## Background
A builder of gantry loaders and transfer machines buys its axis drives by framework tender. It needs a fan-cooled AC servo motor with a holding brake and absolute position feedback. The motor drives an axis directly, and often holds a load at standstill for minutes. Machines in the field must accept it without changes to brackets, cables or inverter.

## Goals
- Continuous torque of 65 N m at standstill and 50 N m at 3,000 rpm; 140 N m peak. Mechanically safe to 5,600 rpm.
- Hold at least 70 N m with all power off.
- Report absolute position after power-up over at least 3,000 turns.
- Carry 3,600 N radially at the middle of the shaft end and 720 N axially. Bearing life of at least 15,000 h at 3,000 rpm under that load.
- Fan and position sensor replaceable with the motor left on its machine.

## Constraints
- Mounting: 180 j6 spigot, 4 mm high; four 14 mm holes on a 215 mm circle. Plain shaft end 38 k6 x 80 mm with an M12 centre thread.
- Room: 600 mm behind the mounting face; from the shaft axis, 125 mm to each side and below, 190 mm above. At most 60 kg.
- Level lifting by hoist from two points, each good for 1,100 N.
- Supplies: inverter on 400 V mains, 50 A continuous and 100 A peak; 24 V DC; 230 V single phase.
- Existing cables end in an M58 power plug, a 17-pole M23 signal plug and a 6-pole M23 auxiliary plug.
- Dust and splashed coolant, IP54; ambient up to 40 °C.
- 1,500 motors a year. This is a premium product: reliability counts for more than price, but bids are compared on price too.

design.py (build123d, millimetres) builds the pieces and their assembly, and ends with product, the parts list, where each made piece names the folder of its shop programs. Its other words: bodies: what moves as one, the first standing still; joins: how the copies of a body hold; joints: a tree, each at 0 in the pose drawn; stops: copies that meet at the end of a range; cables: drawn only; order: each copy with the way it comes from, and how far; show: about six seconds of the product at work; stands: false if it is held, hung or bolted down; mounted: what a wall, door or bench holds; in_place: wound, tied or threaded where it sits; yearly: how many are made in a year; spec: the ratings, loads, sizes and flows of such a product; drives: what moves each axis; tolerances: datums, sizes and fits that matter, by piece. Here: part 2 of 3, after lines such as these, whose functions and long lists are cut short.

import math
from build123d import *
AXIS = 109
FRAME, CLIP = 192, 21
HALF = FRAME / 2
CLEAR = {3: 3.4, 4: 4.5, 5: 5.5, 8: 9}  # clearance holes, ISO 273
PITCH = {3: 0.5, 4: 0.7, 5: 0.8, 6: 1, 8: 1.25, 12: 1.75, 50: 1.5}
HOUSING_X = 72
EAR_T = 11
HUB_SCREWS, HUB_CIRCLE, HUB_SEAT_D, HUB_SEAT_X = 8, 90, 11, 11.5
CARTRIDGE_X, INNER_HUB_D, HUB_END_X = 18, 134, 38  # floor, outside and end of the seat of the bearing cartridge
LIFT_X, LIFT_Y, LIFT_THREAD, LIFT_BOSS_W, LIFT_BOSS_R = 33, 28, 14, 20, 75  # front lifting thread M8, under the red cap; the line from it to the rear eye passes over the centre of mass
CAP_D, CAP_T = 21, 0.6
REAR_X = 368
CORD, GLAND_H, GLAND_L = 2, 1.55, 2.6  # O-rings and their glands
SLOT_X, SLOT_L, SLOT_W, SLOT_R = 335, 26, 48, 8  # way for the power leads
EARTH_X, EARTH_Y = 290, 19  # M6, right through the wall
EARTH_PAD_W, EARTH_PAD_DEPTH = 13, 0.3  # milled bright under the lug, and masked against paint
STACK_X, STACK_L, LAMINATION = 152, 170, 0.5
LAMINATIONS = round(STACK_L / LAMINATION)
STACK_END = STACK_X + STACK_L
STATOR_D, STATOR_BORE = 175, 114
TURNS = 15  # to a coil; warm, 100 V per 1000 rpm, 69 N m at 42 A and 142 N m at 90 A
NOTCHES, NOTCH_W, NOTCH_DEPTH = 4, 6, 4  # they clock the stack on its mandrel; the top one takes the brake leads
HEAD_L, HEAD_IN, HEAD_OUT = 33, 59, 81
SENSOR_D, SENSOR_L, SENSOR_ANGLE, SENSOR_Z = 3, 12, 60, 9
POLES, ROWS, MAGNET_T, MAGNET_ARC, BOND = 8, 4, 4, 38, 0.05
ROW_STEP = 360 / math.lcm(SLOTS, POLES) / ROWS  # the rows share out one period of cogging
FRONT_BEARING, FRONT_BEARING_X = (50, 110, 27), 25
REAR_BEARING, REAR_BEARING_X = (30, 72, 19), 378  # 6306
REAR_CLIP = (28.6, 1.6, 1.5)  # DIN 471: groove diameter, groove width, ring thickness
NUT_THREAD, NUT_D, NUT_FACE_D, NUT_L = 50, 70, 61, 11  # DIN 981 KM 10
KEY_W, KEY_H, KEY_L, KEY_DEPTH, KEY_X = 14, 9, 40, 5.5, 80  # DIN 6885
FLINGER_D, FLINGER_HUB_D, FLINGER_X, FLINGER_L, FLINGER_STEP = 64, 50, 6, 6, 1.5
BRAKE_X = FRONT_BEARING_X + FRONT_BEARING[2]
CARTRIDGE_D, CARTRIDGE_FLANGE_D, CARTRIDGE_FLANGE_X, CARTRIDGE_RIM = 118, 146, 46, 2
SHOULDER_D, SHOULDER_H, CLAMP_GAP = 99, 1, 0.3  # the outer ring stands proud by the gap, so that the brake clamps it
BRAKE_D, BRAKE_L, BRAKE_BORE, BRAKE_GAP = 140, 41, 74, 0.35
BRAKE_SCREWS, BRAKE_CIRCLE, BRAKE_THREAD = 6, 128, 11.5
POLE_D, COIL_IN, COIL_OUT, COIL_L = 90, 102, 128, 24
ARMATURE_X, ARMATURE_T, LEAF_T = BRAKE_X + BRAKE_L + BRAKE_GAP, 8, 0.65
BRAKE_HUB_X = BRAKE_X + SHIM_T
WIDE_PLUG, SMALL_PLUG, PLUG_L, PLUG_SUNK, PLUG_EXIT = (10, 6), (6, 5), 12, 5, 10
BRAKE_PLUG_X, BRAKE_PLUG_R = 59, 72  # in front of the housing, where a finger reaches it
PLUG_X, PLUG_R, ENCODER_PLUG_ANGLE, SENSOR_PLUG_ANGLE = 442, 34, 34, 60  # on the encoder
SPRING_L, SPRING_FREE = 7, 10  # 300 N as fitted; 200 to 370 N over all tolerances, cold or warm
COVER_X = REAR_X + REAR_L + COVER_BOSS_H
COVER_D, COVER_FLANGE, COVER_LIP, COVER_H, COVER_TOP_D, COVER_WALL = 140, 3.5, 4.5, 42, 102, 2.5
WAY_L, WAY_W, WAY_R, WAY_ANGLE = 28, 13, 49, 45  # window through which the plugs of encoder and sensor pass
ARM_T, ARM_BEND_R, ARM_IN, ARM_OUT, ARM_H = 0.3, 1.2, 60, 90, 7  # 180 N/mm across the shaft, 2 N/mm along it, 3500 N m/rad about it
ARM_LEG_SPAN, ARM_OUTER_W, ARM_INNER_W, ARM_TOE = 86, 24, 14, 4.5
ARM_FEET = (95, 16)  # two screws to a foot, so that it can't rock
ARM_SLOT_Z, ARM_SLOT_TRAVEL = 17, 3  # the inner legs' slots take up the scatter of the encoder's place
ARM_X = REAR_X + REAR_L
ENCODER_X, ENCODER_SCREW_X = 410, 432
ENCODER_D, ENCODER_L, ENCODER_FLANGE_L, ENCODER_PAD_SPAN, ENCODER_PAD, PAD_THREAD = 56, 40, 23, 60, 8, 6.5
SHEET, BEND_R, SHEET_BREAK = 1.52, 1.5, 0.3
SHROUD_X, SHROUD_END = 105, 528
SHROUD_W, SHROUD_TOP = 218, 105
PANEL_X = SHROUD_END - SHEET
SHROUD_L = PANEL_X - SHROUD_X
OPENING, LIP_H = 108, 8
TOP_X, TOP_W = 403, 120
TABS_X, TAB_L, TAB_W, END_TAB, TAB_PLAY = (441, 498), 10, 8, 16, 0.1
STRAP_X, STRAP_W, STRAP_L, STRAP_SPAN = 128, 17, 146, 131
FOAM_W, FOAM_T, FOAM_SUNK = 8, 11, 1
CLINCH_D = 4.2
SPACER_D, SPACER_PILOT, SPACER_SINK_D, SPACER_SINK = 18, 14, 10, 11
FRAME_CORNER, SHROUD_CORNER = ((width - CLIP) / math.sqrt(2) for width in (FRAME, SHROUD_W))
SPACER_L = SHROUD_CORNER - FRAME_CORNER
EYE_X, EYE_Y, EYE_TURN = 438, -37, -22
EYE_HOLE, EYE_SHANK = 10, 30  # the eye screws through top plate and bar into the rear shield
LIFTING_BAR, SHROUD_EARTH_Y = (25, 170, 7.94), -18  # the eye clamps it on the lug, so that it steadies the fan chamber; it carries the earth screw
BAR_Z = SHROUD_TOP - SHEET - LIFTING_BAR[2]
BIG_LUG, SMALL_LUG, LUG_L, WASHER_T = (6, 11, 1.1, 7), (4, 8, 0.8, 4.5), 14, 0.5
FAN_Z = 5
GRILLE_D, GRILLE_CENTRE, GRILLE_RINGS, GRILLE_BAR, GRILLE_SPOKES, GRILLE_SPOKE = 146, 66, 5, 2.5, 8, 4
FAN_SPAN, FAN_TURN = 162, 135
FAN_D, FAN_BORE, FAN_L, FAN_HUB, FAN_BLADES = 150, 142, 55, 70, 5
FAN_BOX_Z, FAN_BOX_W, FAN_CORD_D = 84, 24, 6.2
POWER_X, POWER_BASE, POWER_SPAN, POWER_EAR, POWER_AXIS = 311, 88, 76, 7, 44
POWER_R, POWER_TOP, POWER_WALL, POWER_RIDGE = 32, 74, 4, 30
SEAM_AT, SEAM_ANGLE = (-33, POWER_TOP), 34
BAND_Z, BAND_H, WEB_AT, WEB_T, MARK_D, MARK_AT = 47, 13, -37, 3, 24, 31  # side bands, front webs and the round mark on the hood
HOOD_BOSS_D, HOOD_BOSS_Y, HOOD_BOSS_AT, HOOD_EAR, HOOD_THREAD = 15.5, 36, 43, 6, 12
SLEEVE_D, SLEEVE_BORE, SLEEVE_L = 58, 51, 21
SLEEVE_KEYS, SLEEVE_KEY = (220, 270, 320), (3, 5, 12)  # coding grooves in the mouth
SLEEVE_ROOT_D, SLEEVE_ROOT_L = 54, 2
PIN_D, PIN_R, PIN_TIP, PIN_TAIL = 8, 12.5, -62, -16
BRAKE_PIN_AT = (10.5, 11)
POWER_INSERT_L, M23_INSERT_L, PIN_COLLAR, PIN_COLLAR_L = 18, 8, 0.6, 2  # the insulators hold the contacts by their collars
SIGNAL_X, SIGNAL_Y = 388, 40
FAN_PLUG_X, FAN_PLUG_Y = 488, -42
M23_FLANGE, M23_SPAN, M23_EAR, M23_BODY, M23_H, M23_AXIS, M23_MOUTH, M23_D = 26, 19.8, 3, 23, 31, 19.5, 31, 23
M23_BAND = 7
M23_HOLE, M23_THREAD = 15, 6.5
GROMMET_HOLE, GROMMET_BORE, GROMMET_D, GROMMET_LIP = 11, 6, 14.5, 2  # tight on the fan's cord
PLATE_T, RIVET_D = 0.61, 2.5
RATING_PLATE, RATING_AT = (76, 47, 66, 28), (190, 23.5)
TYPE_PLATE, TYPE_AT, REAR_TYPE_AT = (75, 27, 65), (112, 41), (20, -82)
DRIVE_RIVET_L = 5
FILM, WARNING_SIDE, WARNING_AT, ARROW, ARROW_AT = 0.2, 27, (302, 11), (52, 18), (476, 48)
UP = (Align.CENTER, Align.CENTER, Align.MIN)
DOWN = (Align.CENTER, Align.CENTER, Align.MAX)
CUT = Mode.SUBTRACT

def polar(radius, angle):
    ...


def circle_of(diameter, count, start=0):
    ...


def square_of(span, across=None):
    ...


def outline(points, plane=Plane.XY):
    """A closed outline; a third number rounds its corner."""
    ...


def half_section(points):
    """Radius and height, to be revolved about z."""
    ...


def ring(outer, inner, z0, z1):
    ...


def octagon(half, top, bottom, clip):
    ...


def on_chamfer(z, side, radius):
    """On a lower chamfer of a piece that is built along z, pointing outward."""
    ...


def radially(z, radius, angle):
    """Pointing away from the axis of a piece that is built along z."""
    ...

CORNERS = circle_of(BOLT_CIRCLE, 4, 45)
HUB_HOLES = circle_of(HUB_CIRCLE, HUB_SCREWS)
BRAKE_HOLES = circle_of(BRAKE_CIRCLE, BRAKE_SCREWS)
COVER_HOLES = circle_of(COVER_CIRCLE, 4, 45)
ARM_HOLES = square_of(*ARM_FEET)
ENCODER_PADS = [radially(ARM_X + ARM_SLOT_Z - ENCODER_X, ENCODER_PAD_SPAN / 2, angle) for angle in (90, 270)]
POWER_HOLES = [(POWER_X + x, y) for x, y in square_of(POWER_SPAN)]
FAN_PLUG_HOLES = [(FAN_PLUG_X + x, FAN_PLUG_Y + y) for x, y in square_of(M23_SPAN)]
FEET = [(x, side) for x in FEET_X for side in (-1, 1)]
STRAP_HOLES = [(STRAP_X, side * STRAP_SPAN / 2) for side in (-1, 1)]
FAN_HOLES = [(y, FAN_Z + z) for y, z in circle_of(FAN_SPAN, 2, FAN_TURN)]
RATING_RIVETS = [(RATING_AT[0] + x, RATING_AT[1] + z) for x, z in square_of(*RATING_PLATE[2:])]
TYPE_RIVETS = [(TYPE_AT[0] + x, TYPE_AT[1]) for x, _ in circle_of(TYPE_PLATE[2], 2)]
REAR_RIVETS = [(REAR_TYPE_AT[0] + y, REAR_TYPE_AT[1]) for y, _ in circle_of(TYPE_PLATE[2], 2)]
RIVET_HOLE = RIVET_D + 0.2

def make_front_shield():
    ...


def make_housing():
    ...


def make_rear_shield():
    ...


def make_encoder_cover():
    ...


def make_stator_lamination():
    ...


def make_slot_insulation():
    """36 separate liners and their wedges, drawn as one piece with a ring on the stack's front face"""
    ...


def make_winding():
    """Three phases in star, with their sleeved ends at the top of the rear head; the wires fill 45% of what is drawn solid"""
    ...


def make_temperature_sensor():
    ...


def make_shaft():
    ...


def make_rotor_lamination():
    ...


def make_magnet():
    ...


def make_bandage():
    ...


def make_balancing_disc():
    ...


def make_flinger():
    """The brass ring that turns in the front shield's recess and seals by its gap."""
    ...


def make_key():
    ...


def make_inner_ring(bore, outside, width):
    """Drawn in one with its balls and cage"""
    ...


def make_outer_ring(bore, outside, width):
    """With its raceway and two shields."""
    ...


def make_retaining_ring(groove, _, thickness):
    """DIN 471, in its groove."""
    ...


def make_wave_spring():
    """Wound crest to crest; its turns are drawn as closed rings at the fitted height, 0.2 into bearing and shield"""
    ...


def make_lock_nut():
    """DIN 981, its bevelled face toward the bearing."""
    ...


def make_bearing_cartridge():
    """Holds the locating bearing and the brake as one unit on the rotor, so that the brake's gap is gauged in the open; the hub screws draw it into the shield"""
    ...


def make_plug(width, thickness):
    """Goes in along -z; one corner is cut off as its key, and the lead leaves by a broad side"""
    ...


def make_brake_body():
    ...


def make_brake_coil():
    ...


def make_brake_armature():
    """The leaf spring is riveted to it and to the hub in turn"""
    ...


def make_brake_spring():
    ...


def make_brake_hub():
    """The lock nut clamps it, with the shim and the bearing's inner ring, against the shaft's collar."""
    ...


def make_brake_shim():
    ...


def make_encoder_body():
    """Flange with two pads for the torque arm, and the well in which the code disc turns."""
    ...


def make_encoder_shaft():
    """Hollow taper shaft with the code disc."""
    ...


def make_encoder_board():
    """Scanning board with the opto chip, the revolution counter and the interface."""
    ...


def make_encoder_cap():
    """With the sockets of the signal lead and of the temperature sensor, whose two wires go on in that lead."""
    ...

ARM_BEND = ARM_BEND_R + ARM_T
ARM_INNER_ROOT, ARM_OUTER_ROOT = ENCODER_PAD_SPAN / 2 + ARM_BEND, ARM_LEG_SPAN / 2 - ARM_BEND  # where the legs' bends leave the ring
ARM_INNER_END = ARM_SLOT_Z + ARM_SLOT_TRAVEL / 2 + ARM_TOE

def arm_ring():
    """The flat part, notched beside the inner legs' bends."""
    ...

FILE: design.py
def make_torque_arm():
    """A stator coupling, stiff only against turning: the outer legs give across, the inner legs up and down, and the ring along the shaft"""
    under, leg, pad, toe = ARM_H - ARM_T, ARM_LEG_SPAN / 2, ENCODER_PAD_SPAN / 2, ARM_FEET[0] / 2 + ARM_TOE
    outer = [(ARM_OUTER_ROOT - 1, ARM_H), (leg, ARM_H, ARM_BEND), (leg, ARM_T, ARM_BEND_R), (toe, ARM_T), (toe, 0),
             (leg - ARM_T, 0, ARM_BEND), (leg - ARM_T, under, ARM_BEND_R), (ARM_OUTER_ROOT - 1, under)]
    inner = [(ARM_INNER_ROOT + 1, under), (pad, under, ARM_BEND), (pad, ARM_INNER_END), (pad + ARM_T, ARM_INNER_END), (pad + ARM_T, ARM_H, ARM_BEND_R), (ARM_INNER_ROOT + 1, ARM_H)]
    with BuildPart() as arm:
        extrude(Plane.XY.offset(under) * arm_ring(), ARM_T)
        for angle, section, width in ((0, outer, ARM_OUTER_W), (90, inner, ARM_INNER_W), (180, outer, ARM_OUTER_W), (270, inner, ARM_INNER_W)):
            extrude(outline(section, Plane.XZ.rotated((0, 0, angle))), width / 2, both=True)
        with Locations(*ARM_HOLES):
            Cylinder(CLEAR[3] / 2, ARM_T, align=UP, mode=CUT)
        with BuildSketch(Plane.XZ):
            with Locations((0, ARM_SLOT_Z)):
                SlotCenterToCenter(ARM_SLOT_TRAVEL, CLEAR[3], rotation=90)
        extrude(amount=pad + 1, both=True, mode=CUT)
    return arm.part


# ---------------------------------------------------------------- shroud

def shroud_line(inset):
    """The right half of the shroud's outer skin, or of a line that lies inset from it."""
    half, top, bottom, clip = SHROUD_W / 2 - inset, SHROUD_TOP - inset, AXIS - inset, CLIP - inset * (2 - math.sqrt(2))
    return octagon(half, top, bottom, clip)[:4] + [(OPENING / 2 + inset, top)]


def shroud_section():
    outer, inner = ([(*p, BEND_R + SHEET - inset) for p in shroud_line(inset)] + [(OPENING / 2 + inset, SHROUD_TOP - LIP_H)] for inset in (0, SHEET))
    right = outer + inner[::-1]
    return outline(right + [(-p[0], *p[1:]) for p in right[::-1]])


def make_shroud():
    top = Plane((0, SHROUD_TOP, -SHROUD_X), x_dir=(0, 0, 1), z_dir=(0, 1, 0))
    side = Plane((-SHROUD_W / 2, 0, -SHROUD_X), x_dir=(0, 0, 1), z_dir=(-1, 0, 0))
    with BuildPart() as shroud:
        extrude(shroud_section(), SHROUD_L, dir=(0, 0, 1))
        chamfer(shroud.edges().group_by(Axis.Z)[0], SHEET_BREAK)  # the open front edge, where hands lift the motor
        with BuildSketch(top):
            with Locations((TOP_X - 1, 0)):
                Rectangle(SHROUD_L, TOP_W, align=(Align.MIN, Align.CENTER))
            with Locations(*[(x, 0) for x in TABS_X]):
                Rectangle(TAB_L + 2 * TAB_PLAY, TOP_W + 2 * TAB_W)
            with Locations(*STRAP_HOLES):
                Circle(CLINCH_D / 2)
        extrude(amount=-LIP_H, mode=CUT)
        with BuildSketch(side):
            with Locations(*RATING_RIVETS):
                Circle(RIVET_HOLE / 2)
        extrude(amount=-SHEET, mode=CUT)
        with Locations(*[on_chamfer(x - SHROUD_X, way, SHROUD_CORNER) for x, way in FEET]):
            Cylinder(SPACER_PILOT / 2 + TAB_PLAY, 4 * SHEET, mode=CUT)
    return shroud.part


def top_plate_blank():
    """The flat part of the top plate, with its five tabs; x runs from the face of its lip."""
    length, width, start = PANEL_X - TOP_X, TOP_W - 2 * TAB_PLAY, BEND_R + SHEET + 1
    with BuildSketch() as blank:
        with Locations((start, 0)):
            Rectangle(length - start, width, align=(Align.MIN, Align.CENTER))
        with Locations(*[(x - TOP_X, 0) for x in TABS_X]):
            Rectangle(TAB_L, width + 2 * TAB_W)
        with Locations((length, 0)):
            Rectangle(2 * SHEET, END_TAB)
        with Locations((EYE_X - TOP_X, EYE_Y)):
            Circle(EYE_HOLE / 2, mode=CUT)
        with Locations((FAN_PLUG_X - TOP_X, FAN_PLUG_Y)):
            Circle(GROMMET_HOLE / 2, mode=CUT)
        with Locations(*[(x - TOP_X, y) for x, y in FAN_PLUG_HOLES]):
            Circle(CLINCH_D / 2, mode=CUT)
    return blank.sketch


def make_top_plate():
    """Closes the fan chamber; its lip keeps the air off the open top."""
    root = BEND_R + SHEET
    with BuildPart() as plate:
        extrude(top_plate_blank(), SHEET)
        lip = [(root + 1, SHEET), (0, SHEET, root), (0, SHEET - LIP_H), (SHEET, SHEET - LIP_H), (SHEET, 0, BEND_R), (root + 1, 0)]
        extrude(outline(lip, Plane.XZ), OPENING / 2, both=True)
    return plate.part


def panel_outline():
    return outline([(*p, BEND_R + SHEET) for p in octagon(SHROUD_W / 2, SHROUD_TOP, AXIS, CLIP)])


def grille_slots():
    """Rings of slots between the spokes, about the fan's axis."""
    slot = ((GRILLE_D - GRILLE_CENTRE) / 2 - (GRILLE_RINGS - 1) * GRILLE_BAR) / GRILLE_RINGS
    with BuildSketch() as grille:
        for k in range(GRILLE_RINGS):
            r = GRILLE_D / 2 - k * (slot + GRILLE_BAR)
            Circle(r)
            Circle(r - slot, mode=CUT)
        with PolarLocations(GRILLE_D / 4, GRILLE_SPOKES):
            Rectangle(GRILLE_D / 2 + 2, GRILLE_SPOKE, mode=CUT)
    return grille.sketch


def make_rear_panel():
    edge, grille = panel_outline(), grille_slots()
    with BuildPart() as panel:
        with BuildSketch():
            add(edge)
            with Locations((0, FAN_Z)):
                add(grille, mode=CUT)
        extrude(amount=SHEET)
        chamfer(panel.edges().group_by(Axis.Z)[-1], SHEET_BREAK)  # rim and slots, on the side that hands meet
        with BuildSketch():
            with Locations((0, SHROUD_TOP)):
                Rectangle(END_TAB + 2 * TAB_PLAY, 2 * (SHEET + TAB_PLAY))
            with Locations(*FAN_HOLES):
                Circle(CLEAR[4] / 2)
            with Locations(*REAR_RIVETS):
                Circle(RIVET_HOLE / 2)
        extrude(amount=SHEET, mode=CUT)
    return panel.part


def make_strap():
    with BuildPart() as strap:
        with BuildSketch():
            RectangleRounded(STRAP_W, STRAP_L, 1)
            with Locations(*circle_of(STRAP_SPAN, 2, 90)):
                Circle(CLEAR[3] / 2 + 0.3, mode=CUT)
        extrude(amount=SHEET)
    return strap.part


def lifting_bar_blank():
    with BuildSketch() as blank:
        RectangleRounded(*LIFTING_BAR[:2], 3)
        with Locations((0, EYE_Y)):
            Circle(EYE_HOLE / 2, mode=CUT)
    return blank.sketch


def make_lifting_bar():
    """Welded across the shroud, under the top plate"""
    with BuildPart() as bar:
        extrude(lifting_bar_blank(), LIFTING_BAR[2])
        with Locations((0, SHROUD_EARTH_Y)):
            Cylinder(SMALL_LUG[0] / 2, LIFTING_BAR[2], align=UP, mode=CUT)
    return bar.part


def make_shroud_spacer():
    """Sets the air gap round the housing, and hides its screw's head"""
    with BuildPart() as spacer:
        revolve(half_section([(SPACER_SINK_D / 2, 0), (SPACER_PILOT / 2, 0), (SPACER_PILOT / 2, SHEET), (SPACER_D / 2, SHEET), (SPACER_D / 2, SPACER_L - 1),
                              (SPACER_D / 2 - 1, SPACER_L), (CLEAR[5] / 2 + 0.5, SPACER_L), (CLEAR[5] / 2 + 0.5, SPACER_SINK), (SPACER_SINK_D / 2, SPACER_SINK)]), Axis.Z)
    return spacer.part


def make_foam_strip():
    """Squeezed by a third; drawn at its free thickness, so that it reaches into shroud and housing"""
    with BuildPart() as strip:
        Box(REAR_X - SHROUD_X, FOAM_W, FOAM_T, align=(Align.MIN, Align.CENTER, Align.MAX))
    return strip.part


def make_rating_plate():
    with BuildPart() as plate:
        with BuildSketch():
            RectangleRounded(*RATING_PLATE[:2], 1)
            with Locations(*square_of(*RATING_PLATE[2:])):
                Circle(RIVET_HOLE / 2, mode=CUT)
        extrude(amount=PLATE_T)
    return plate.part


def make_type_plate():
    with BuildPart() as plate:
        with BuildSketch():
            RectangleRounded(*TYPE_PLATE[:2], 1)
            with Locations(*circle_of(TYPE_PLATE[2], 2)):
                Circle(RIVET_HOLE / 2, mode=CUT)
        extrude(amount=PLATE_T)
    return plate.part


def make_warning_label():
    with BuildPart() as label:
        extrude(outline([(*p, 1) for p in circle_of(2 * WARNING_SIDE / math.sqrt(3), 3, 90)]), FILM)
    return label.part


def make_airflow_label():
    with BuildPart() as label:
        Box(*ARROW, FILM, align=UP)
    return label.part


# ---------------------------------------------------------------- fan, built from the rear panel forward

def make_fan_frame():
    """Wall ring with two lugs at each end, four struts, the bearing tube and the terminal box"""
    lugs = circle_of(FAN_SPAN, 2, FAN_TURN)
    with BuildPart() as frame:
        revolve(ring(FAN_D, FAN_BORE, -FAN_L, 0), Axis.Z)
        with BuildSketch(Plane.XY.offset(-8), Plane.XY.offset(-FAN_L)):
            with PolarLocations(FAN_SPAN / 2 - 2, 2, FAN_TURN):
                RectangleRounded(14, 16, 5)
        extrude(amount=8)
        with BuildSketch(Plane.XY.offset(-FAN_L)):
            Circle(FAN_HUB / 2)
            with PolarLocations((FAN_HUB + FAN_BORE) / 4, 4):
                Rectangle((FAN_BORE - FAN_HUB) / 2 + 3, 6)
        extrude(amount=4)
        revolve(ring(22, 8.06, -FAN_L, -12), Axis.Z)
        with Locations((0, 0, -FAN_L)):
            Cylinder(8, 4, align=UP, mode=CUT)
        with Locations((0, FAN_BOX_Z - FAN_Z, FAN_PLUG_X - PANEL_X)):
            Box(FAN_BOX_W, 14, 22)
        with Locations(*lugs):
            Cylinder(4 / 2, 8, align=DOWN, mode=CUT)
    return frame.part


def make_fan_stator():
    with BuildPart() as stator:
        with BuildSketch(Plane.XY.offset(10 - FAN_L)):
            Circle(FAN_HUB / 2 - 5.5)
            Circle(11, mode=CUT)
            with PolarLocations(FAN_HUB / 2 - 9, 4, 45):
                SlotOverall(16, 5, mode=CUT)
        extrude(amount=28)
    return stator.part


def make_fan_impeller():
    """The outer rotor: a bell with five twisted blades, on its shaft."""
    hub, tip, front, back = FAN_HUB / 2, FAN_BORE / 2 - 2, 7 - FAN_L, -6
    with BuildSketch() as edge:
        with Locations(((hub - 2 + tip) / 2, 0)):
            Rectangle(tip - hub + 2, 3)
    blade = Solid.extrude_linear_with_rotation(edge.face(), (0, 0, 0), (0, 0, back - front - 7), 58)
    with BuildPart() as impeller:
        revolve(half_section([(0, back), (hub, back, 4), (hub, front), (hub - 5, front), (hub - 5, back - 3), (7, back - 3), (7, -11.95), (4, -11.95),
                              (4, 3.95 - FAN_L), (7, 3.95 - FAN_L), (7, 2 - FAN_L), (0, 2 - FAN_L)]), Axis.Z)
        with Locations((0, 0, front + 2)):
            with PolarLocations(0, FAN_BLADES):
                add(blade)
    return impeller.part


# ---------------------------------------------------------------- power connector, built on the middle of its base

def hood_plane(side=0):
    """The slanted joint of the hood, at the screw on that side."""
    seam = Plane((SEAM_AT[0], 0, SEAM_AT[1]), x_dir=(polar(1, SEAM_ANGLE)[0], 0, -polar(1, SEAM_ANGLE)[1]), z_dir=(polar(1, SEAM_ANGLE)[1], 0, polar(1, SEAM_ANGLE)[0]))
    return seam.shift_origin(seam.from_local_coords((HOOD_BOSS_AT, side * HOOD_BOSS_Y, 0)))


def power_shell():
    half, cheek, inner = POWER_BASE / 2, POWER_R - 1, POWER_R - 1 - POWER_WALL
    front = Plane.YZ.offset(-half)
    with BuildPart() as shell:
        # the elbow: a flat-topped barrel on a tower, rounded at the back
        with BuildSketch(front):
            with Locations((0, POWER_AXIS)):
                Circle(POWER_R)
            with Locations((0, BAND_Z)):
                Rectangle(2 * POWER_R + 2, BAND_H)
            Rectangle(2 * cheek, POWER_AXIS, align=(Align.CENTER, Align.MIN))
            Rectangle(POWER_RIDGE, POWER_TOP, align=(Align.CENTER, Align.MIN))
            Rectangle(POWER_BASE, POWER_TOP, align=(Align.CENTER, Align.MIN), mode=Mode.INTERSECT)
        extrude(amount=POWER_BASE)
        with BuildSketch():
            with Locations((half - POWER_R + 2, 0)):
                Circle(POWER_R + 1)
                Rectangle(POWER_BASE, POWER_BASE, align=(Align.MAX, Align.CENTER))
        extrude(amount=POWER_TOP, mode=Mode.INTERSECT)
        with Locations((MARK_AT, 0, POWER_TOP)):
            Cylinder(MARK_D / 2, 0.4, align=DOWN, mode=CUT)
        with Locations((WEB_AT, 0, 0)):
            Box(WEB_T, 2 * POWER_R + 2.6, BAND_Z + 2, align=UP)
        # base plate, and the stepped cheeks between its screws, hollowed behind their slopes
        with BuildSketch():
            RectangleRounded(POWER_BASE, POWER_BASE, 6)
        extrude(amount=POWER_EAR)
        extrude(outline([(-32, 0), (32, 0), (32, 18), (24, 18), (4, 32), (-32, 32)], Plane.XZ), half, both=True)
        with Locations(*[(6, side * (half - 6), 18) for side in (-1, 1)]):
            Box(18, 7, 14, align=(Align.MIN, Align.CENTER, Align.MIN), mode=CUT)
        with Locations((half, 0, 0)):
            Box(14, 2 * cheek, 18, align=(Align.MAX, Align.CENTER, Align.MIN))
        for side in (-1, 1):
            with Locations(hood_plane(side).offset(-15)):
                Cylinder(HOOD_BOSS_D / 2, 51)
            with Locations(hood_plane(side).offset(HOOD_EAR)):
                Cylinder(4.6, 10, align=UP, mode=CUT)
            with Locations(hood_plane(side)):
                Cylinder(CLEAR[5] / 2, HOOD_EAR, align=UP, mode=CUT)
                Cylinder(5 / 2, HOOD_THREAD, align=DOWN, mode=CUT)
            with Locations(Location((-15.5, side * half, 16), (90, 0, 0))):
                Cylinder(10.5, 28, mode=CUT)
        with Locations(*square_of(POWER_SPAN)):
            Cylinder(CLEAR[5] / 2, POWER_EAR, align=UP, mode=CUT)
        # the room for the leads, and the recess for the gasket
        with Locations(Location((-half, 0, POWER_AXIS), (0, 90, 0))):
            Cylinder(SLEEVE_BORE / 2, 62, align=UP, mode=CUT)
            Cylinder(SLEEVE_ROOT_D / 2, SLEEVE_ROOT_L, align=UP, mode=CUT)
        with BuildSketch():
            with Locations((half - POWER_R + 1, 0)):
                Circle(inner - 1)
                Rectangle(44, 2 * inner - 2, align=(Align.MAX, Align.CENTER))
        extrude(amount=POWER_AXIS + 12, mode=CUT)
        Box(POWER_BASE - 4, 2 * cheek + 4, 0.8, align=UP, mode=CUT)
    return shell.part


def make_power_base(shell):
    with BuildPart() as base:
        add(shell)
        split(bisect_by=hood_plane(), keep=Keep.BOTTOM)
    return base.part


def make_power_hood(shell):
    with BuildPart() as hood:
        add(shell)
        split(bisect_by=hood_plane(), keep=Keep.TOP)
    return hood.part


def make_power_gasket():
    """Drawn at its free thickness"""
    with BuildPart() as gasket:
        with BuildSketch():
            Rectangle(POWER_BASE - 5, 2 * POWER_R + 1)
            with Locations((4, 0)):
                RectangleRounded(66, SLOT_W + 4, SLOT_R, mode=CUT)
        extrude(amount=1)
    return gasket.part


def make_sleeve(d, bore, length, pitch, band, nose):
    """The bright coupling thread of a connector, from the plain band at its root, z = 0, to its mouth."""
    ridges = [p for k in range(int((length - band - nose) / pitch)) for p in ((d / 2, band + k * pitch), (d / 2 - 0.4 * pitch, band + (k + 0.5) * pitch))]
    end = ridges[-1][1] + pitch / 2
    with BuildPart() as sleeve:
        revolve(half_section([(bore / 2, 0), (d / 2, 0), *ridges, (d / 2, end), (d / 2 - 0.5 * pitch, end + pitch / 2), (d / 2 - 0.5 * pitch, length - 0.4),
                              (d / 2 - 0.5 * pitch - 0.4, length), (bore / 2, length)]), Axis.Z)
    return sleeve.part


def make_power_sleeve():
    with BuildPart() as sleeve:
        add(make_sleeve(SLEEVE_D, SLEEVE_BORE, SLEEVE_L, 2, 1.5, 3))
        revolve(ring(SLEEVE_ROOT_D, SLEEVE_BORE, -SLEEVE_ROOT_L, 0), Axis.Z)
        with Locations(*[Location((*polar(SLEEVE_BORE / 2, angle), SLEEVE_L), (0, 0, angle)) for angle in SLEEVE_KEYS]):
            Box(*SLEEVE_KEY, align=DOWN, mode=CUT)
    return sleeve.part


def make_m23_sleeve():
    """With the groove between its plain band and its thread."""
    with BuildPart() as sleeve:
        add(make_sleeve(M23_D, M23_BORE, M23_MOUTH - M23_ROOT, 1, M23_BAND, 2))
        revolve(ring(M23_D + 1, M23_D - 1.6, M23_BAND - 3, M23_BAND - 1.5), Axis.Z, mode=CUT)
    return sleeve.part


def make_insulator(d, length, holes):
    with BuildPart() as insulator:
        Cylinder(d / 2, length, align=UP)
        for size, places in holes:
            with Locations(*places):
                Cylinder(size / 2, length, align=UP, mode=CUT)
                with Locations((0, 0, length / 2)):
                    Cylinder(size / 2 + PIN_COLLAR, PIN_COLLAR_L, mode=CUT)
    return insulator.part


def make_contact(d, length, collar_at, bore=0):
    with BuildPart() as contact:
        revolve(half_section([(0, 0), (d / 2, 0), (d / 2, length, 0.3 * d), (0, length)]), Axis.Z)
        with Locations((0, 0, collar_at)):
            Cylinder(d / 2 + PIN_COLLAR, PIN_COLLAR_L)
        if bore:
            with Locations((0, 0, length)):
                Cylinder(bore / 2, d, align=DOWN, mode=CUT)
    return contact.part


def make_earth_lug(thread, width, thickness, barrel):
    """Ring terminal, its barrel along x"""
    with BuildPart() as lug:
        with BuildSketch():
            Circle(width / 2)
            Rectangle(LUG_L - 3, barrel - 2, align=(Align.MIN, Align.CENTER))
            Circle(thread / 2 + 0.2, mode=CUT)
        extrude(amount=thickness)
        with Locations(Location((LUG_L, 0, barrel / 2 + 0.1), (0, 90, 0))):
            Cylinder(barrel / 2, LUG_L / 2, align=DOWN)
    return lug.part


# ---------------------------------------------------------------- M23 angle connectors, mouth along x

M23_ROOT = 14
M23_BORE = 19.5


def make_m23_shell():
    half = M23_BODY / 2
    with BuildPart() as shell:
        with BuildSketch():
            RectangleRounded(M23_FLANGE, M23_FLANGE, 3)
        extrude(amount=M23_EAR)
        extrude(outline(octagon(half, half, half, 6)), M23_H)
        with Locations(Location((0, 0, M23_AXIS), (0, 90, 0))):
            Cylinder(M23_D / 2 - 0.8, M23_ROOT, align=UP)
            Cylinder(M23_HOLE / 2 - 1.5, M23_ROOT, align=UP, mode=CUT)
        Cylinder(M23_HOLE / 2, M23_H - 3, align=UP, mode=CUT)
        with Locations(*square_of(M23_SPAN)):
            Cylinder(CLEAR[3] / 2 - 0.1, M23_EAR, align=UP, mode=CUT)
            with Locations((0, 0, M23_EAR)):
                Cylinder(3, M23_H, align=UP, mode=CUT)
        revolve(ring(21, 16.6, 0, 1.15), Axis.Z, mode=CUT)  # O-ring groove
    return shell.part


def make_fan_rim():
    with BuildPart() as rim:
        revolve(ring(M23_D - 1.5, M23_BORE, 0, 1.2), Axis.Z)
    return rim.part


# ---------------------------------------------------------------- standard parts

def make_cap_screw(d, length):
    """ISO 4762."""
    head, key = {3: (5.5, 2.5), 4: (7, 3), 5: (8.5, 4), 6: (10, 5), 8: (13, 6)}[d]
    tip = min(0.12 * d, 0.6)
    with BuildPart() as screw:
        revolve(half_section([(0, -length), (d / 2 - tip, -length), (d / 2, tip - length), (d / 2, 0), (head / 2, 0), (head / 2, 0.9 * d), (0.45 * head, d), (0, d)]), Axis.Z)
        with BuildSketch(Plane.XY.offset(d)):
            RegularPolygon(key / 2, 6, major_radius=False)
        extrude(amount=-0.55 * d, mode=CUT)
    return screw.part


def make_button_screw(length):
    """ISO 7380 M3."""
    with BuildPart() as screw:
        revolve(half_section([(0, -length), (1.15, -length), (1.5, 0.35 - length), (1.5, 0), (2.85, 0), (2.85, 0.3), (2.3, 1.1), (1.3, 1.65), (0, 1.65)]), Axis.Z)
        with BuildSketch(Plane.XY.offset(1.65)):
            RegularPolygon(1, 6, major_radius=False)
        extrude(amount=-1.1, mode=CUT)
    return screw.part


def make_rivet(grip, set_head=True):
    """A solid rivet as set, or a grooved drive rivet to ISO 8746."""
    r, head, height = RIVET_D / 2, 0.875 * RIVET_D, 0.6 * RIVET_D
    with BuildPart() as rivet:
        dome = [(head, 0), (0.85 * head, 0.5 * height), (0.5 * head, 0.87 * height), (0, height)]
        tail = [(x, -grip - z) for x, z in dome[::-1]] if set_head else [(0, -grip)]
        revolve(half_section([*tail, (r, -grip), (r, 0), *dome]), Axis.Z)
    return rivet.part

def make_o_ring(bore, cord):
    with BuildPart() as seal:
        Torus((bore + cord) / 2, cord / 2)
    return seal.part


def make_grommet():
    """Seals the fan's cord in the top plate, and so the connector's live side against the cooling air"""
    rim, neck, bore = GROMMET_D / 2, GROMMET_HOLE / 2, GROMMET_BORE / 2
    with BuildPart() as grommet:
        revolve(half_section([(bore, -GROMMET_LIP), (neck, -GROMMET_LIP), (rim, 0), (neck, 0), (neck, SHEET), (rim, SHEET),
                              (rim, SHEET + GROMMET_LIP, 1), (bore, SHEET + GROMMET_LIP)]), Axis.Z)
    return grommet.part


def make_eye_bolt():
    """DIN 580 M8, with a long shank."""
    with BuildPart() as eye:
        revolve(half_section([(0, -EYE_SHANK), (3.4, -EYE_SHANK), (4, 0.6 - EYE_SHANK), (4, 0), (10, 0), (10, 5, 1), (6, 7.5), (0, 7.5)]), Axis.Z)
        with Locations(Location((0, 0, 18), (0, 90, 0))):
            Torus(14, 4)
    return eye.part


def make_clinch_nut():
    """M3, its shank pointing down."""
    with BuildPart() as nut:
        revolve(half_section([(1.5, -0.9), (CLINCH_D / 2, -0.9), (CLINCH_D / 2, 0), (3.15, 0), (3.15, 1.5), (1.5, 1.5)]), Axis.Z)
    return nut.part


def make_spring_washer(d):
    """DIN 137, drawn flat."""
    with BuildPart() as washer:
        revolve(ring(*{4: (9, 4.3), 6: (12, 6.4)}[d], 0, WASHER_T), Axis.Z)
    return washer.part


def make_red_cap():
    with BuildPart() as cap:
        revolve(half_section([(0, CAP_T), (CAP_D / 2, CAP_T), (CAP_D / 2, 0), (4, 0), (4, -7), (3, -7), (3, 0), (0, 0)]), Axis.Z)
    return cap.part


# ---------------------------------------------------------------- places

def facing(x, y, z, way, x_dir):
    """A place whose z points that way; z is measured from the shaft's axis."""
    return Location(Plane((x, y, AXIS + z), x_dir=x_dir, z_dir=way))


def rearward(x, y=0, z=0, turn=0):
    return facing(x, y, z, (1, 0, 0), (0, 1, 0)) * Rot(0, 0, turn)


def forward(x, y=0, z=0):
    return facing(x, y, z, (-1, 0, 0), (0, -1, 0))


def upward(x, y, z, turn=0):
    return Location((x, y, AXIS + z), (0, 0, turn))


def downward(x, y, z):
    return facing(x, y, z, (0, 0, -1), (1, 0, 0))


def sideways(x, y, z):
    return facing(x, y, z, (0, -1, 0), (1, 0, 0))


POWER = upward(POWER_X, 0, HALF)
POWER_FRONT, POWER_Z = POWER_X - POWER_BASE / 2, HALF + POWER_AXIS
POWER_PINS = circle_of(2 * PIN_R, 4)  # three phases, and earth at the bottom
EARTH_Z = HALF - EARTH_PAD_DEPTH
BRAKE_PINS = [(side * BRAKE_PIN_AT[0], BRAKE_PIN_AT[1]) for side in (-1, 1)]
M23_PLACES = [upward(SIGNAL_X, SIGNAL_Y, HALF, -90), upward(FAN_PLUG_X, FAN_PLUG_Y, SHROUD_TOP, 90)]
SIGNAL_MOUTH, FAN_MOUTH = (place * Location((M23_ROOT, 0, M23_AXIS), (0, 90, 0)) for place in M23_PLACES)
SIGNAL_PINS = circle_of(12.6, 11) + circle_of(6.4, 5, 36) + [(0, 0)]
FAN_PINS = circle_of(9, 6)
MAGNETS = [(STACK_X + row * STACK_L / ROWS, 360 * (pole + 0.5) / POLES + (row - (ROWS - 1) / 2) * ROW_STEP) for row in range(ROWS) for pole in range(POLES)]
SENSOR_AT = (STACK_END + SENSOR_Z, *polar(HEAD_OUT + 0.5, SENSOR_ANGLE))

if __name__ == "__main__":
    stator_lamination, rotor_lamination, magnet = make_stator_lamination(), make_rotor_lamination(), make_magnet()
    disc, shell, m23_shell, type_plate, warning = make_balancing_disc(), power_shell(), make_m23_shell(), make_type_plate(), make_warning_label()
    shield_screw, hub_screw, m5_screw, m4_screw, m3_screw = (make_cap_screw(*size) for size in ((8, 30), (5, 12), (5, 16), (4, 10), (3, 6)))
    flange_screw, strap_screw, rivet, drive_rivet = make_button_screw(8), make_button_screw(6), make_rivet(PLATE_T + SHEET), make_rivet(DRIVE_RIVET_L, False)
    joint_seal, m23_seal, m23_sleeve = make_o_ring(180, CORD), make_o_ring(17, 1.5), make_m23_sleeve()
    collar_at = POWER_X + PIN_TAIL - POWER_FRONT - SLEEVE_ROOT_L - POWER_INSERT_L / 2
    power_pin, brake_pin = make_contact(PIN_D, PIN_TAIL - PIN_TIP, collar_at), make_contact(1.6, PIN_TAIL - PIN_TIP - 6, collar_at)
    signal_pin, fan_pin = (make_contact(d, 15, M23_INSERT_L / 2) for d in (1, 2))
    spacer, foam, small_plug, clinch_nut = make_shroud_spacer(), make_foam_strip(), make_plug(*SMALL_PLUG), make_clinch_nut()
    assembly = Compound(children=[
        rearward(0) * make_front_shield(),  # Front shield-1
        rearward(HOUSING_X) * make_housing(),  # Housing-1
        rearward(REAR_X) * make_rear_shield(),  # Rear shield-1
        rearward(COVER_X) * make_encoder_cover(),  # Encoder cover-1
        *[forward(HOUSING_X - EAR_T, y, z) * shield_screw for y, z in CORNERS],  # Shield screw
        *[rearward(REAR_X + EAR_T, y, z) * shield_screw for y, z in CORNERS],  # Shield screw
        *[rearward(x) * joint_seal for x in (HOUSING_X - CORD / 2, REAR_X + CORD / 2)],  # Housing O-ring
        rearward(COVER_X - CORD / 2) * make_o_ring(113, CORD),  # Cover O-ring-1
        *[rearward(COVER_X + COVER_FLANGE, y, z) * m4_screw for y, z in COVER_HOLES],  # Cover screw
        upward(LIFT_X, LIFT_Y, HALF) * make_red_cap(),  # Red cap-1
        *[rearward(STACK_X + k * LAMINATION) * stator_lamination for k in range(LAMINATIONS)],  # Stator lamination
        rearward(STACK_X) * make_slot_insulation(),  # Slot insulation-1
        rearward(STACK_X) * make_winding(),  # Stator winding-1
        rearward(*SENSOR_AT) * make_temperature_sensor(),  # Temperature sensor-1
        rearward(0) * make_shaft(),  # Shaft-1
        *[rearward(STACK_X + k * LAMINATION) * rotor_lamination for k in range(LAMINATIONS)],  # Rotor lamination
        *[place * disc for place in (forward(STACK_X), rearward(STACK_END))],  # Balancing disc
        *[rearward(x, turn=angle - MAGNET_ARC / 2) * magnet for x, angle in MAGNETS],  # Rotor magnet
        rearward(STACK_X) * make_bandage(),  # Bandage-1
        rearward(FLINGER_X) * make_flinger(),  # Flinger-1
        upward(KEY_X, 0, FRONT_BEARING[0] / 2 - KEY_DEPTH) * make_key(),  # Key-1
        rearward(FRONT_BEARING_X) * make_inner_ring(*FRONT_BEARING),  # Front bearing inner ring-1
        rearward(FRONT_BEARING_X) * make_outer_ring(*FRONT_BEARING),  # Front bearing outer ring-1
        rearward(FRONT_BEARING_X - NUT_L) * make_lock_nut(),  # Lock nut, thread lock-1
        rearward(REAR_BEARING_X) * make_inner_ring(*REAR_BEARING),  # Rear bearing inner ring-1
        rearward(REAR_BEARING_X) * make_outer_ring(*REAR_BEARING),  # Rear bearing outer ring-1
        rearward(REAR_BEARING_X + REAR_BEARING[2]) * make_retaining_ring(*REAR_CLIP),  # Rear retaining ring-1
        rearward(REAR_BEARING_X + REAR_BEARING[2]) * make_wave_spring(),  # Wave spring-1
        rearward(CARTRIDGE_X) * make_bearing_cartridge(),  # Bearing cartridge-1
        *[forward(HUB_SEAT_X, y, z) * hub_screw for y, z in HUB_HOLES],  # Hub screw, thread lock
        rearward(BRAKE_X) * make_brake_body(),  # Brake body-1
        rearward(BRAKE_X + BRAKE_L - COIL_L) * make_brake_coil(),  # Brake coil-1
        rearward(ARMATURE_X) * make_brake_armature(),  # Brake armature-1
        rearward(ARMATURE_X + ARMATURE_T) * make_brake_spring(),  # Brake leaf-1
        rearward(BRAKE_HUB_X) * make_brake_hub(),  # Brake hub-1
        rearward(BRAKE_X) * make_brake_shim(),  # Brake shim-1
        *[forward(CARTRIDGE_FLANGE_X, y, z) * m5_screw for y, z in BRAKE_HOLES],  # Brake screw, thread lock
        rearward(0) * radially(BRAKE_PLUG_X, BRAKE_PLUG_R, 90) * small_plug,  # Brake plug-1
        rearward(ENCODER_X) * make_encoder_body(),  # Encoder body-1
        rearward(ENCODER_X) * make_encoder_shaft(),  # Encoder shaft-1
        rearward(ENCODER_X + ENCODER_FLANGE_L) * make_encoder_board(),  # Encoder board-1
        rearward(ENCODER_X + ENCODER_FLANGE_L) * make_encoder_cap(),  # Encoder cap-1
        rearward(ENCODER_SCREW_X) * make_cap_screw(5, 50),  # Encoder screw, thread lock-1
        rearward(ARM_X) * make_torque_arm(),  # Torque arm-1
        *[rearward(ARM_X + ARM_T, y, z) * m3_screw for y, z in ARM_HOLES],  # Arm screw, thread lock
        *[rearward(ENCODER_X) * pad * Pos(0, 0, ARM_T) * m3_screw for pad in ENCODER_PADS],  # Arm screw, thread lock
        rearward(0) * radially(PLUG_X, PLUG_R, ENCODER_PLUG_ANGLE) * make_plug(*WIDE_PLUG),  # Encoder plug-1
        rearward(0) * radially(PLUG_X, PLUG_R, SENSOR_PLUG_ANGLE) * small_plug,  # Sensor plug-1
        POWER * make_power_base(shell),  # Power connector base-1
        POWER * make_power_hood(shell),  # Power connector hood-1
        POWER * make_power_gasket(),  # Power connector gasket-1
        forward(POWER_FRONT, 0, POWER_Z) * make_power_sleeve(),  # Power connector sleeve-1
        rearward(POWER_FRONT + SLEEVE_ROOT_L, 0, POWER_Z) * make_insulator(SLEEVE_BORE, POWER_INSERT_L, [(PIN_D, POWER_PINS), (1.6, BRAKE_PINS)]),  # Power connector insulator-1
        *[forward(POWER_X + PIN_TAIL, y, POWER_Z + z) * power_pin for y, z in POWER_PINS[:3]],  # Power contact
        forward(POWER_X + PIN_TAIL, 0, POWER_Z - PIN_R) * make_contact(PIN_D, PIN_TAIL - PIN_TIP, collar_at, 3),  # Earth contact-1
        *[forward(POWER_X + PIN_TAIL, y, POWER_Z + z) * brake_pin for y, z in BRAKE_PINS],  # Brake contact
        *[POWER * Location(hood_plane(side).offset(HOOD_EAR)) * m5_screw for side in (-1, 1)],  # Hood screw
        *[upward(x, y, HALF + POWER_EAR) * m5_screw for x, y in POWER_HOLES],  # Connector screw
        upward(EARTH_X, EARTH_Y, EARTH_Z) * make_earth_lug(*BIG_LUG),  # Earth lug-1
        upward(EARTH_X, EARTH_Y, EARTH_Z + BIG_LUG[2]) * make_spring_washer(6),  # Earth washer-1
        upward(EARTH_X, EARTH_Y, EARTH_Z + BIG_LUG[2] + WASHER_T) * make_cap_screw(6, 10),  # Earth screw-1
        M23_PLACES[0] * m23_shell,  # Signal connector shell-1
        SIGNAL_MOUTH * m23_sleeve,  # Signal connector sleeve-1
        SIGNAL_MOUTH * make_insulator(M23_BORE, M23_INSERT_L, [(1, SIGNAL_PINS)]),  # Signal connector insulator-1
        *[SIGNAL_MOUTH * Pos(x, y) * signal_pin for x, y in SIGNAL_PINS],  # Signal contact
        M23_PLACES[1] * m23_shell,  # Fan connector shell-1
        FAN_MOUTH * m23_sleeve,  # Fan connector sleeve-1
        FAN_MOUTH * Pos(0, 0, M23_MOUTH - M23_ROOT) * make_fan_rim(),  # Fan connector rim-1
        FAN_MOUTH * make_insulator(M23_BORE, M23_INSERT_L, [(2, FAN_PINS)]),  # Fan connector insulator-1
        *[FAN_MOUTH * Pos(x, y) * fan_pin for x, y in FAN_PINS],  # Fan contact
        *[place * Pos(0, 0, 0.55) * m23_seal for place in M23_PLACES],  # Connector O-ring
        *[place * Pos(x, y, M23_EAR) * flange_screw for place in M23_PLACES for x, y in square_of(M23_SPAN)],  # Flange screw, thread lock
        rearward(SHROUD_X) * make_shroud(),  # Shroud-1
        upward(TOP_X, 0, SHROUD_TOP - SHEET) * make_top_plate(),  # Top plate-1
        upward(FAN_PLUG_X, FAN_PLUG_Y, SHROUD_TOP - SHEET) * make_grommet(),  # Grommet-1
        rearward(PANEL_X) * make_rear_panel(),  # Rear panel-1
        *[rearward(0) * on_chamfer(x, side, SHROUD_CORNER) * Rot(180, 0, 0) * spacer for x, side in FEET],  # Shroud spacer
        *[rearward(0) * on_chamfer(x, side, SHROUD_CORNER - SPACER_SINK) * m5_screw for x, side in FEET],  # Shroud screw, thread lock
        *[upward(SHROUD_X, side * (OPENING / 2 + SHEET + FOAM_W / 2), SHROUD_TOP - SHEET + FOAM_SUNK) * foam for side in (-1, 1)],  # Foam strip
        upward(STRAP_X, 0, SHROUD_TOP) * make_strap(),  # Strap-1
        *[upward(x, y, SHROUD_TOP + SHEET) * strap_screw for x, y in STRAP_HOLES],  # Strap screw, thread lock
        *[downward(x, y, SHROUD_TOP - SHEET) * clinch_nut for x, y in STRAP_HOLES + FAN_PLUG_HOLES],  # Clinch nut
        upward(EYE_X, 0, BAR_Z) * make_lifting_bar(),  # Lifting bar-1
        downward(EYE_X, SHROUD_EARTH_Y, BAR_Z) * make_earth_lug(*SMALL_LUG),  # Shroud earth lug-1
        downward(EYE_X, SHROUD_EARTH_Y, BAR_Z - SMALL_LUG[2]) * make_spring_washer(4),  # Shroud earth washer-1
        downward(EYE_X, SHROUD_EARTH_Y, BAR_Z - SMALL_LUG[2] - WASHER_T) * make_cap_screw(4, 8),  # Shroud earth screw-1
        upward(EYE_X, EYE_Y, SHROUD_TOP, EYE_TURN) * make_eye_bolt(),  # Lifting eye-1
        rearward(PANEL_X, 0, FAN_Z) * make_fan_frame(),  # Fan frame-1
        rearward(PANEL_X, 0, FAN_Z) * make_fan_stator(),  # Fan stator-1
        rearward(PANEL_X, 0, FAN_Z) * make_fan_impeller(),  # Fan impeller-1
        *[rearward(SHROUD_END, y, z) * m4_screw for y, z in FAN_HOLES],  # Fan screw, thread lock
        sideways(RATING_AT[0], -SHROUD_W / 2, RATING_AT[1]) * make_rating_plate(),  # Rating plate-1
        *[place * type_plate for place in (sideways(TYPE_AT[0], -HALF, TYPE_AT[1]), rearward(SHROUD_END, *REAR_TYPE_AT))],  # Type plate
        *[sideways(x, -SHROUD_W / 2 - PLATE_T, z) * rivet for x, z in RATING_RIVETS],  # Plate rivet
        *[rearward(SHROUD_END + PLATE_T, y, z) * rivet for y, z in REAR_RIVETS],  # Plate rivet
        *[sideways(x, -HALF - PLATE_T, z) * drive_rivet for x, z in TYPE_RIVETS],  # Drive rivet
        *[place * warning for place in (sideways(WARNING_AT[0], -SHROUD_W / 2, WARNING_AT[1]), upward(POWER_X - 1, -3.5, HALF + POWER_TOP))],  # Warning label
        upward(*ARROW_AT, SHROUD_TOP) * make_airflow_label(),  # Airflow label-1
    ])


def copies(name, last, first=1):
    return [f"{name}-{k}" for k in range(first, last + 1)]


def ends(stack):
    return stack[0], stack[-1]


def put(names, way, travel):
    return {"put": [names] if isinstance(names, str) else names, "from": way, "travel": travel}


def thread(d, start, way, depth, male=False):
    return {"male": male, "d": d, "pitch": PITCH[d], "from": list(start), "to": [a + depth * b for a, b in zip(start, way)]}


def lead(d, colour, *way):
    """A lead on the frame, through points (x, y, z above the axis), each with its direction."""
    return {"d": d, "finish": colour + " plastic", "through": [["frame", [x, y, AXIS + z], list(heading)] for (x, y, z), heading in way]}


def to_plug(angle, way_angle):
    """Through the rear shield's window, past the torque arm, to a plug on the encoder."""
    return ((ARM_X - 4, *polar(WAY_R, way_angle)), BACK), ((PLUG_X - 2.5, *polar(PLUG_R + PLUG_EXIT, angle)), BACK)


def made(folder, material, finish, **more):
    return {"folder": folder, "material": material, "finish": finish, **more}


def bought(name, material, finish, grams=None, **more):
    return {"bought": name, "material": material, "finish": finish, **({"grams": grams} if grams else {}), **more}


FRONT, BACK, TOP, BOTTOM, NEAR, FAR = [-1, 0, 0], [1, 0, 0], [0, 0, 1], [0, 0, -1], [0, -1, 0], [0, 1, 0]
GREY, EARTH = "#5b616b paint", "#9bc53d"
STATOR_STACK, ROTOR_STACK, TILES = copies("Stator lamination", LAMINATIONS), copies("Rotor lamination", LAMINATIONS), copies("Rotor magnet", len(MAGNETS))
BRAKE = ["Brake body-1", "Brake coil-1", "Brake armature-1", "Brake leaf-1", "Brake hub-1"]
ENCODER = ["Encoder body-1", "Encoder shaft-1", "Encoder board-1", "Encoder cap-1"]
FAN = ["Fan frame-1", "Fan stator-1", "Fan impeller-1"]
POWER_CONNECTOR = [*[f"Power connector {part}-1" for part in ("base", "sleeve", "insulator")], *copies("Power contact", 3), "Earth contact-1", *copies("Brake contact", 2)]
SIGNAL_CONNECTOR = [*[f"Signal connector {part}-1" for part in ("shell", "sleeve", "insulator")], *copies("Signal contact", len(SIGNAL_PINS))]
FAN_CONNECTOR = [*[f"Fan connector {part}-1" for part in ("shell", "sleeve", "rim", "insulator")], *copies("Fan contact", len(FAN_PINS))]
BRAKE_UNIT = "permanent-magnet holding brake 80 N m, 24 V 35 W, 8000 rpm, air gap 0.2 to 0.8"
ENCODER_UNIT = "optical multiturn absolute encoder, 2048 periods, 4096 turns, 5 V 1 W, 12000 rpm, taper shaft"
FAN_UNIT = "axial fan 150 x 55 with external-rotor shaded-pole motor, 230 V 45 W, 2800 rpm, thermally protected"
POWER_UNIT = "angle power connector M58 x 2, 3 + PE + 2 pins, 630 V 150 A"
SIGNAL_UNIT = "angle signal connector M23, 17 pins"
FAN_PLUG_UNIT = "angle power connector M23, 6 pins, 630 V 28 A"
GREASE = "filled for life with high-temperature polyurea grease, for 160 C"
FRONT_UNIT, REAR_UNIT = f"ball bearing 6310-2Z C3, 50 x 110 x 27, dynamic rating at least 68 kN, {GREASE}", f"ball bearing 6306-2Z C3, 30 x 72 x 19, {GREASE}"
TAIL_X, CHANNEL_Z = POWER_X + PIN_TAIL, STATOR_D / 2 - NOTCH_DEPTH + 1.2
SIGNAL_TAIL = (SIGNAL_Y - M23_ROOT, HALF + M23_AXIS)
FAN_TAIL, CORD_TOP = (FAN_PLUG_Y + M23_ROOT, SHROUD_TOP + M23_AXIS), SHROUD_TOP + 6

product = {
    "name": "Forced-ventilated synchronous servo motor, 65 N m, with holding brake and absolute encoder",
    "yearly": 1500,
    "pieces": {
        "Front shield": made("front_shield", "aluminium A356", GREY),  # the flange face is masked and stays bare
        "Housing": made("housing", "aluminium 6063-T6", GREY),
        "Rear shield": made("rear_shield", "aluminium A356", GREY),
        "Encoder cover": made("encoder_cover", "aluminium A380", GREY),
        "Stator lamination": made("stator_lamination", "electrical steel M400-50A", "steel"),
        "Rotor lamination": made("rotor_lamination", "electrical steel M400-50A", "steel"),
        "Shaft": made("shaft", "steel C45", "steel"),
        "Balancing disc": made("balancing_disc", "steel C45", "blackened steel"),
        "Flinger": made("flinger", "brass C360", "brass"),
        "Bearing cartridge": made("bearing_cartridge", "steel C45", "blackened steel", threads=[thread(5, (x, y, 0), TOP, FRONT_BEARING_X - SHOULDER_H - CARTRIDGE_X) for x, y in HUB_HOLES]),
        "Torque arm": made("torque_arm", "stainless spring steel 301", "stainless steel", flexible=True),
        "Shroud": made("shroud", "structural steel S355", GREY),
        "Lifting bar": made("lifting_bar", "structural steel S355", GREY, threads=[thread(SMALL_LUG[0], (0, SHROUD_EARTH_Y, 0), TOP, LIFTING_BAR[2])]),
        "Top plate": made("top_plate", "steel DC01", GREY),
        "Rear panel": made("rear_panel", "steel DC01", GREY),
        "Strap": made("strap", "steel DC01", GREY),
        "Shroud spacer": made("shroud_spacer", "mild steel S235", GREY),
        "Rating plate": made("rating_plate", "aluminium 5052-H32", "black paint"),
        "Type plate": made("type_plate", "aluminium 5052-H32", "black paint"),
        "Stator winding": bought(f"enamelled copper wire, class F, wound as 18 coils of {TURNS} turns, two paths, in star, 400 V 42 A", "copper", "copper", 4300),
        "Slot insulation": bought("aramid and polyester tape, class F, cut and folded into 36 slot liners and wedges", "aramid paper", "#e8e2cc plastic", 150),
        "Temperature sensor": bought("silicon temperature sensor KTY84-130, sleeved", "silicone", "white plastic"),
        "Rotor magnet": bought("neodymium magnet tile N38UH, coated", "neodymium", "nickel", 45),
        "Bandage": bought("glass-fibre banding tape, wound and cured", "glass fibre", "#c9c18a plastic", 45),
        "Key": bought("parallel key DIN 6885 A 14 x 9 x 40", "steel", "steel"),
        "Front bearing inner ring": bought(FRONT_UNIT, "steel", "steel", 520),
        "Front bearing outer ring": bought(FRONT_UNIT, "steel", "steel", 560),
        "Rear bearing inner ring": bought(REAR_UNIT, "steel", "steel", 160),
        "Rear bearing outer ring": bought(REAR_UNIT, "steel", "steel", 190),
        "Lock nut, thread lock": bought("slotted lock nut DIN 981 KM 10, M50 x 1.5", "steel", "blackened steel", 140, threads=[thread(NUT_THREAD, (0, 0, 0), TOP, NUT_L)]),
        "Brake shim": bought("shim ring DIN 988 50 x 62, thickness picked on assembly", "steel", "steel"),
        "Rear retaining ring": bought("circlip DIN 471 30 x 1.5", "spring steel", "blackened steel", flexible=True),
        "Wave spring": bought(f"crest-to-crest wave spring for a bore of 72, free height {SPRING_FREE}, 300 N at {SPRING_L}", "spring steel", "blackened steel", flexible=True),
        "Brake body": bought(BRAKE_UNIT, "steel", "zinc steel", 2000, threads=[thread(5, (x, y, 0), TOP, BRAKE_THREAD) for x, y in BRAKE_HOLES]),
        "Brake coil": bought(BRAKE_UNIT, "copper", "copper", 500),
        "Brake armature": bought(BRAKE_UNIT, "steel", "steel", 750),
        "Brake leaf": bought(BRAKE_UNIT, "spring steel", "blackened steel", 25, flexible=True),
        "Brake hub": bought(BRAKE_UNIT, "steel", "steel", 825),
        "Encoder body": bought(ENCODER_UNIT, "aluminium", "aluminium", 130, threads=[thread(3, pad.position, -Plane(pad).z_dir, PAD_THREAD) for pad in ENCODER_PADS]),
        "Encoder shaft": bought(ENCODER_UNIT, "stainless steel", "stainless steel", 45),
        "Encoder board": bought(ENCODER_UNIT, "FR4", "green plastic", 15),
        "Encoder cap": bought(ENCODER_UNIT, "zinc", "zinc", 60),
        "Brake plug": bought("keyed crimp plug, 2 pins, 3 A, 150 C", "PA6-GF30 V0", "white plastic"),
        "Sensor plug": bought("keyed crimp plug, 2 pins, 3 A, 150 C", "PA6-GF30 V0", "white plastic"),
        "Encoder plug": bought("keyed crimp plug, 16 pins, 1 A", "PA6-GF30 V0", "black plastic"),
        "Fan frame": bought(FAN_UNIT, "aluminium", "black paint", 380, threads=[thread(4, (x, y, 0), BOTTOM, 8) for x, y in circle_of(FAN_SPAN, 2, FAN_TURN)]),
        "Fan stator": bought(FAN_UNIT, "steel", "copper", 430),
        "Fan impeller": bought(FAN_UNIT, "steel", "#2a2d33 paint", 290),
        "Power connector base": bought(POWER_UNIT, "aluminium", GREY, 340, threads=[thread(5, hood_plane(side).origin, -hood_plane(side).z_dir, HOOD_THREAD) for side in (-1, 1)]),
        "Power connector hood": bought(POWER_UNIT, "aluminium", GREY, 170),
        "Power connector sleeve": bought(POWER_UNIT, "brass", "nickel", 90),
        "Power connector insulator": bought(POWER_UNIT, "PA6-GF30 V0", "black plastic", 45),
        "Power contact": bought(POWER_UNIT, "brass", "brass", 19),
        "Earth contact": bought(POWER_UNIT, "brass", "brass", 19),
        "Brake contact": bought(POWER_UNIT, "brass", "brass"),
        "Power connector gasket": bought("flat gasket for the M58 connector, 1 thick", "rubber FKM", "black rubber"),
        "Earth lug": bought("ring terminal DIN 46234 M6 for 10 mm2", "copper", "tin"),
        "Shroud earth lug": bought("ring terminal DIN 46234 M4 for 0.75 mm2", "copper", "tin"),
        "Signal connector shell": bought(SIGNAL_UNIT, "zinc", GREY, 55),
        "Signal connector sleeve": bought(SIGNAL_UNIT, "brass", "nickel", 14),
        "Signal connector insulator": bought(SIGNAL_UNIT, "PA6-GF30 V0", "black plastic", 3),
        "Signal contact": bought(SIGNAL_UNIT, "brass", "brass"),
        "Fan connector shell": bought(FAN_PLUG_UNIT, "zinc", GREY, 55),
        "Fan connector sleeve": bought(FAN_PLUG_UNIT, "brass", "nickel", 14),
        "Fan connector rim": bought(FAN_PLUG_UNIT, "PA6", "#2f8fe0 plastic"),
        "Fan connector insulator": bought(FAN_PLUG_UNIT, "PA6-GF30 V0", "black plastic", 3),
        "Fan contact": bought(FAN_PLUG_UNIT, "brass", "brass"),
        "Housing O-ring": bought("ORING 180x2", "rubber FKM", "black rubber"),
        "Cover O-ring": bought("ORING 113x2", "rubber FKM", "black rubber"),
        "Connector O-ring": bought("ORING 17x1.5", "rubber FKM", "black rubber"),
        "Grommet": bought("sealing grommet IP67 for a cord of 6 to 7, a hole of 11 and sheet of 1.5", "rubber EPDM", "black rubber"),
        "Foam strip": bought("self-adhesive silicone foam tape 8 x 11, for 200 C", "foam", "#8b909a foam"),
        "Lifting eye": bought("eye bolt DIN 580 M8 x 30", "steel", GREY, 60, threads=[thread(8, (0, 0, 0), BOTTOM, EYE_SHANK, male=True)]),
        "Red cap": bought("push-in thread plug for M8", "LDPE", "#e2504a plastic"),
        "Warning label": bought("self-adhesive warning triangle 27", "PET", "#f0d020 plastic"),
        "Airflow label": bought("self-adhesive foil plate 52 x 18", "PET", "#30343a plastic"),
        "Shield screw": {"bought": "ISO4762 M8x30", "finish": "blackened steel"},
        "Hub screw, thread lock": {"bought": "ISO4762 M5x12", "finish": "zinc steel"},
        "Brake screw, thread lock": {"bought": "ISO4762 M5x16"},
        "Encoder screw, thread lock": {"bought": "ISO4762 M5x50"},
        "Connector screw": {"bought": "ISO4762 M5x16", "finish": GREY},
        "Hood screw": {"bought": "ISO4762 M5x16", "finish": GREY},
        "Shroud screw, thread lock": {"bought": "ISO4762 M5x16"},
        "Cover screw": {"bought": "ISO4762 M4x10"},
        "Fan screw, thread lock": {"bought": "ISO4762 M4x10", "finish": GREY},
        "Earth screw": {"bought": "ISO4762 M6x10", "finish": "zinc steel"},
        "Earth washer": {"bought": "DIN137 M6"},
        "Shroud earth screw": {"bought": "ISO4762 M4x8", "finish": "zinc steel"},
        "Shroud earth washer": {"bought": "DIN137 M4"},
        "Clinch nut": {"bought": "CLINCH M3"},
        "Arm screw, thread lock": {"bought": "ISO4762 M3x6"},
        "Flange screw, thread lock": {"bought": "ISO7380 M3x8", "finish": GREY},
        "Strap screw, thread lock": {"bought": "ISO7380 M3x6", "finish": GREY},
        "Plate rivet": {"bought": "RIVET 2.5x2.13", "finish": "aluminium"},
        "Drive rivet": bought("grooved drive rivet ISO 8746 2.5 x 5", "steel", "zinc steel"),
    },
    "bodies": {
        "frame": ["Housing-1"],
        "rotor": ["Shaft-1", *ROTOR_STACK, *TILES, "Bandage-1", *copies("Balancing disc", 2), "Flinger-1", "Key-1", "Brake hub-1", "Brake leaf-1", "Brake shim-1",
                  "Front bearing inner ring-1", "Rear bearing inner ring-1", "Lock nut, thread lock-1", "Rear retaining ring-1", "Encoder shaft-1", "Encoder screw, thread lock-1"],
        "armature": ["Brake armature-1"],
        "impeller": ["Fan impeller-1"],
    },
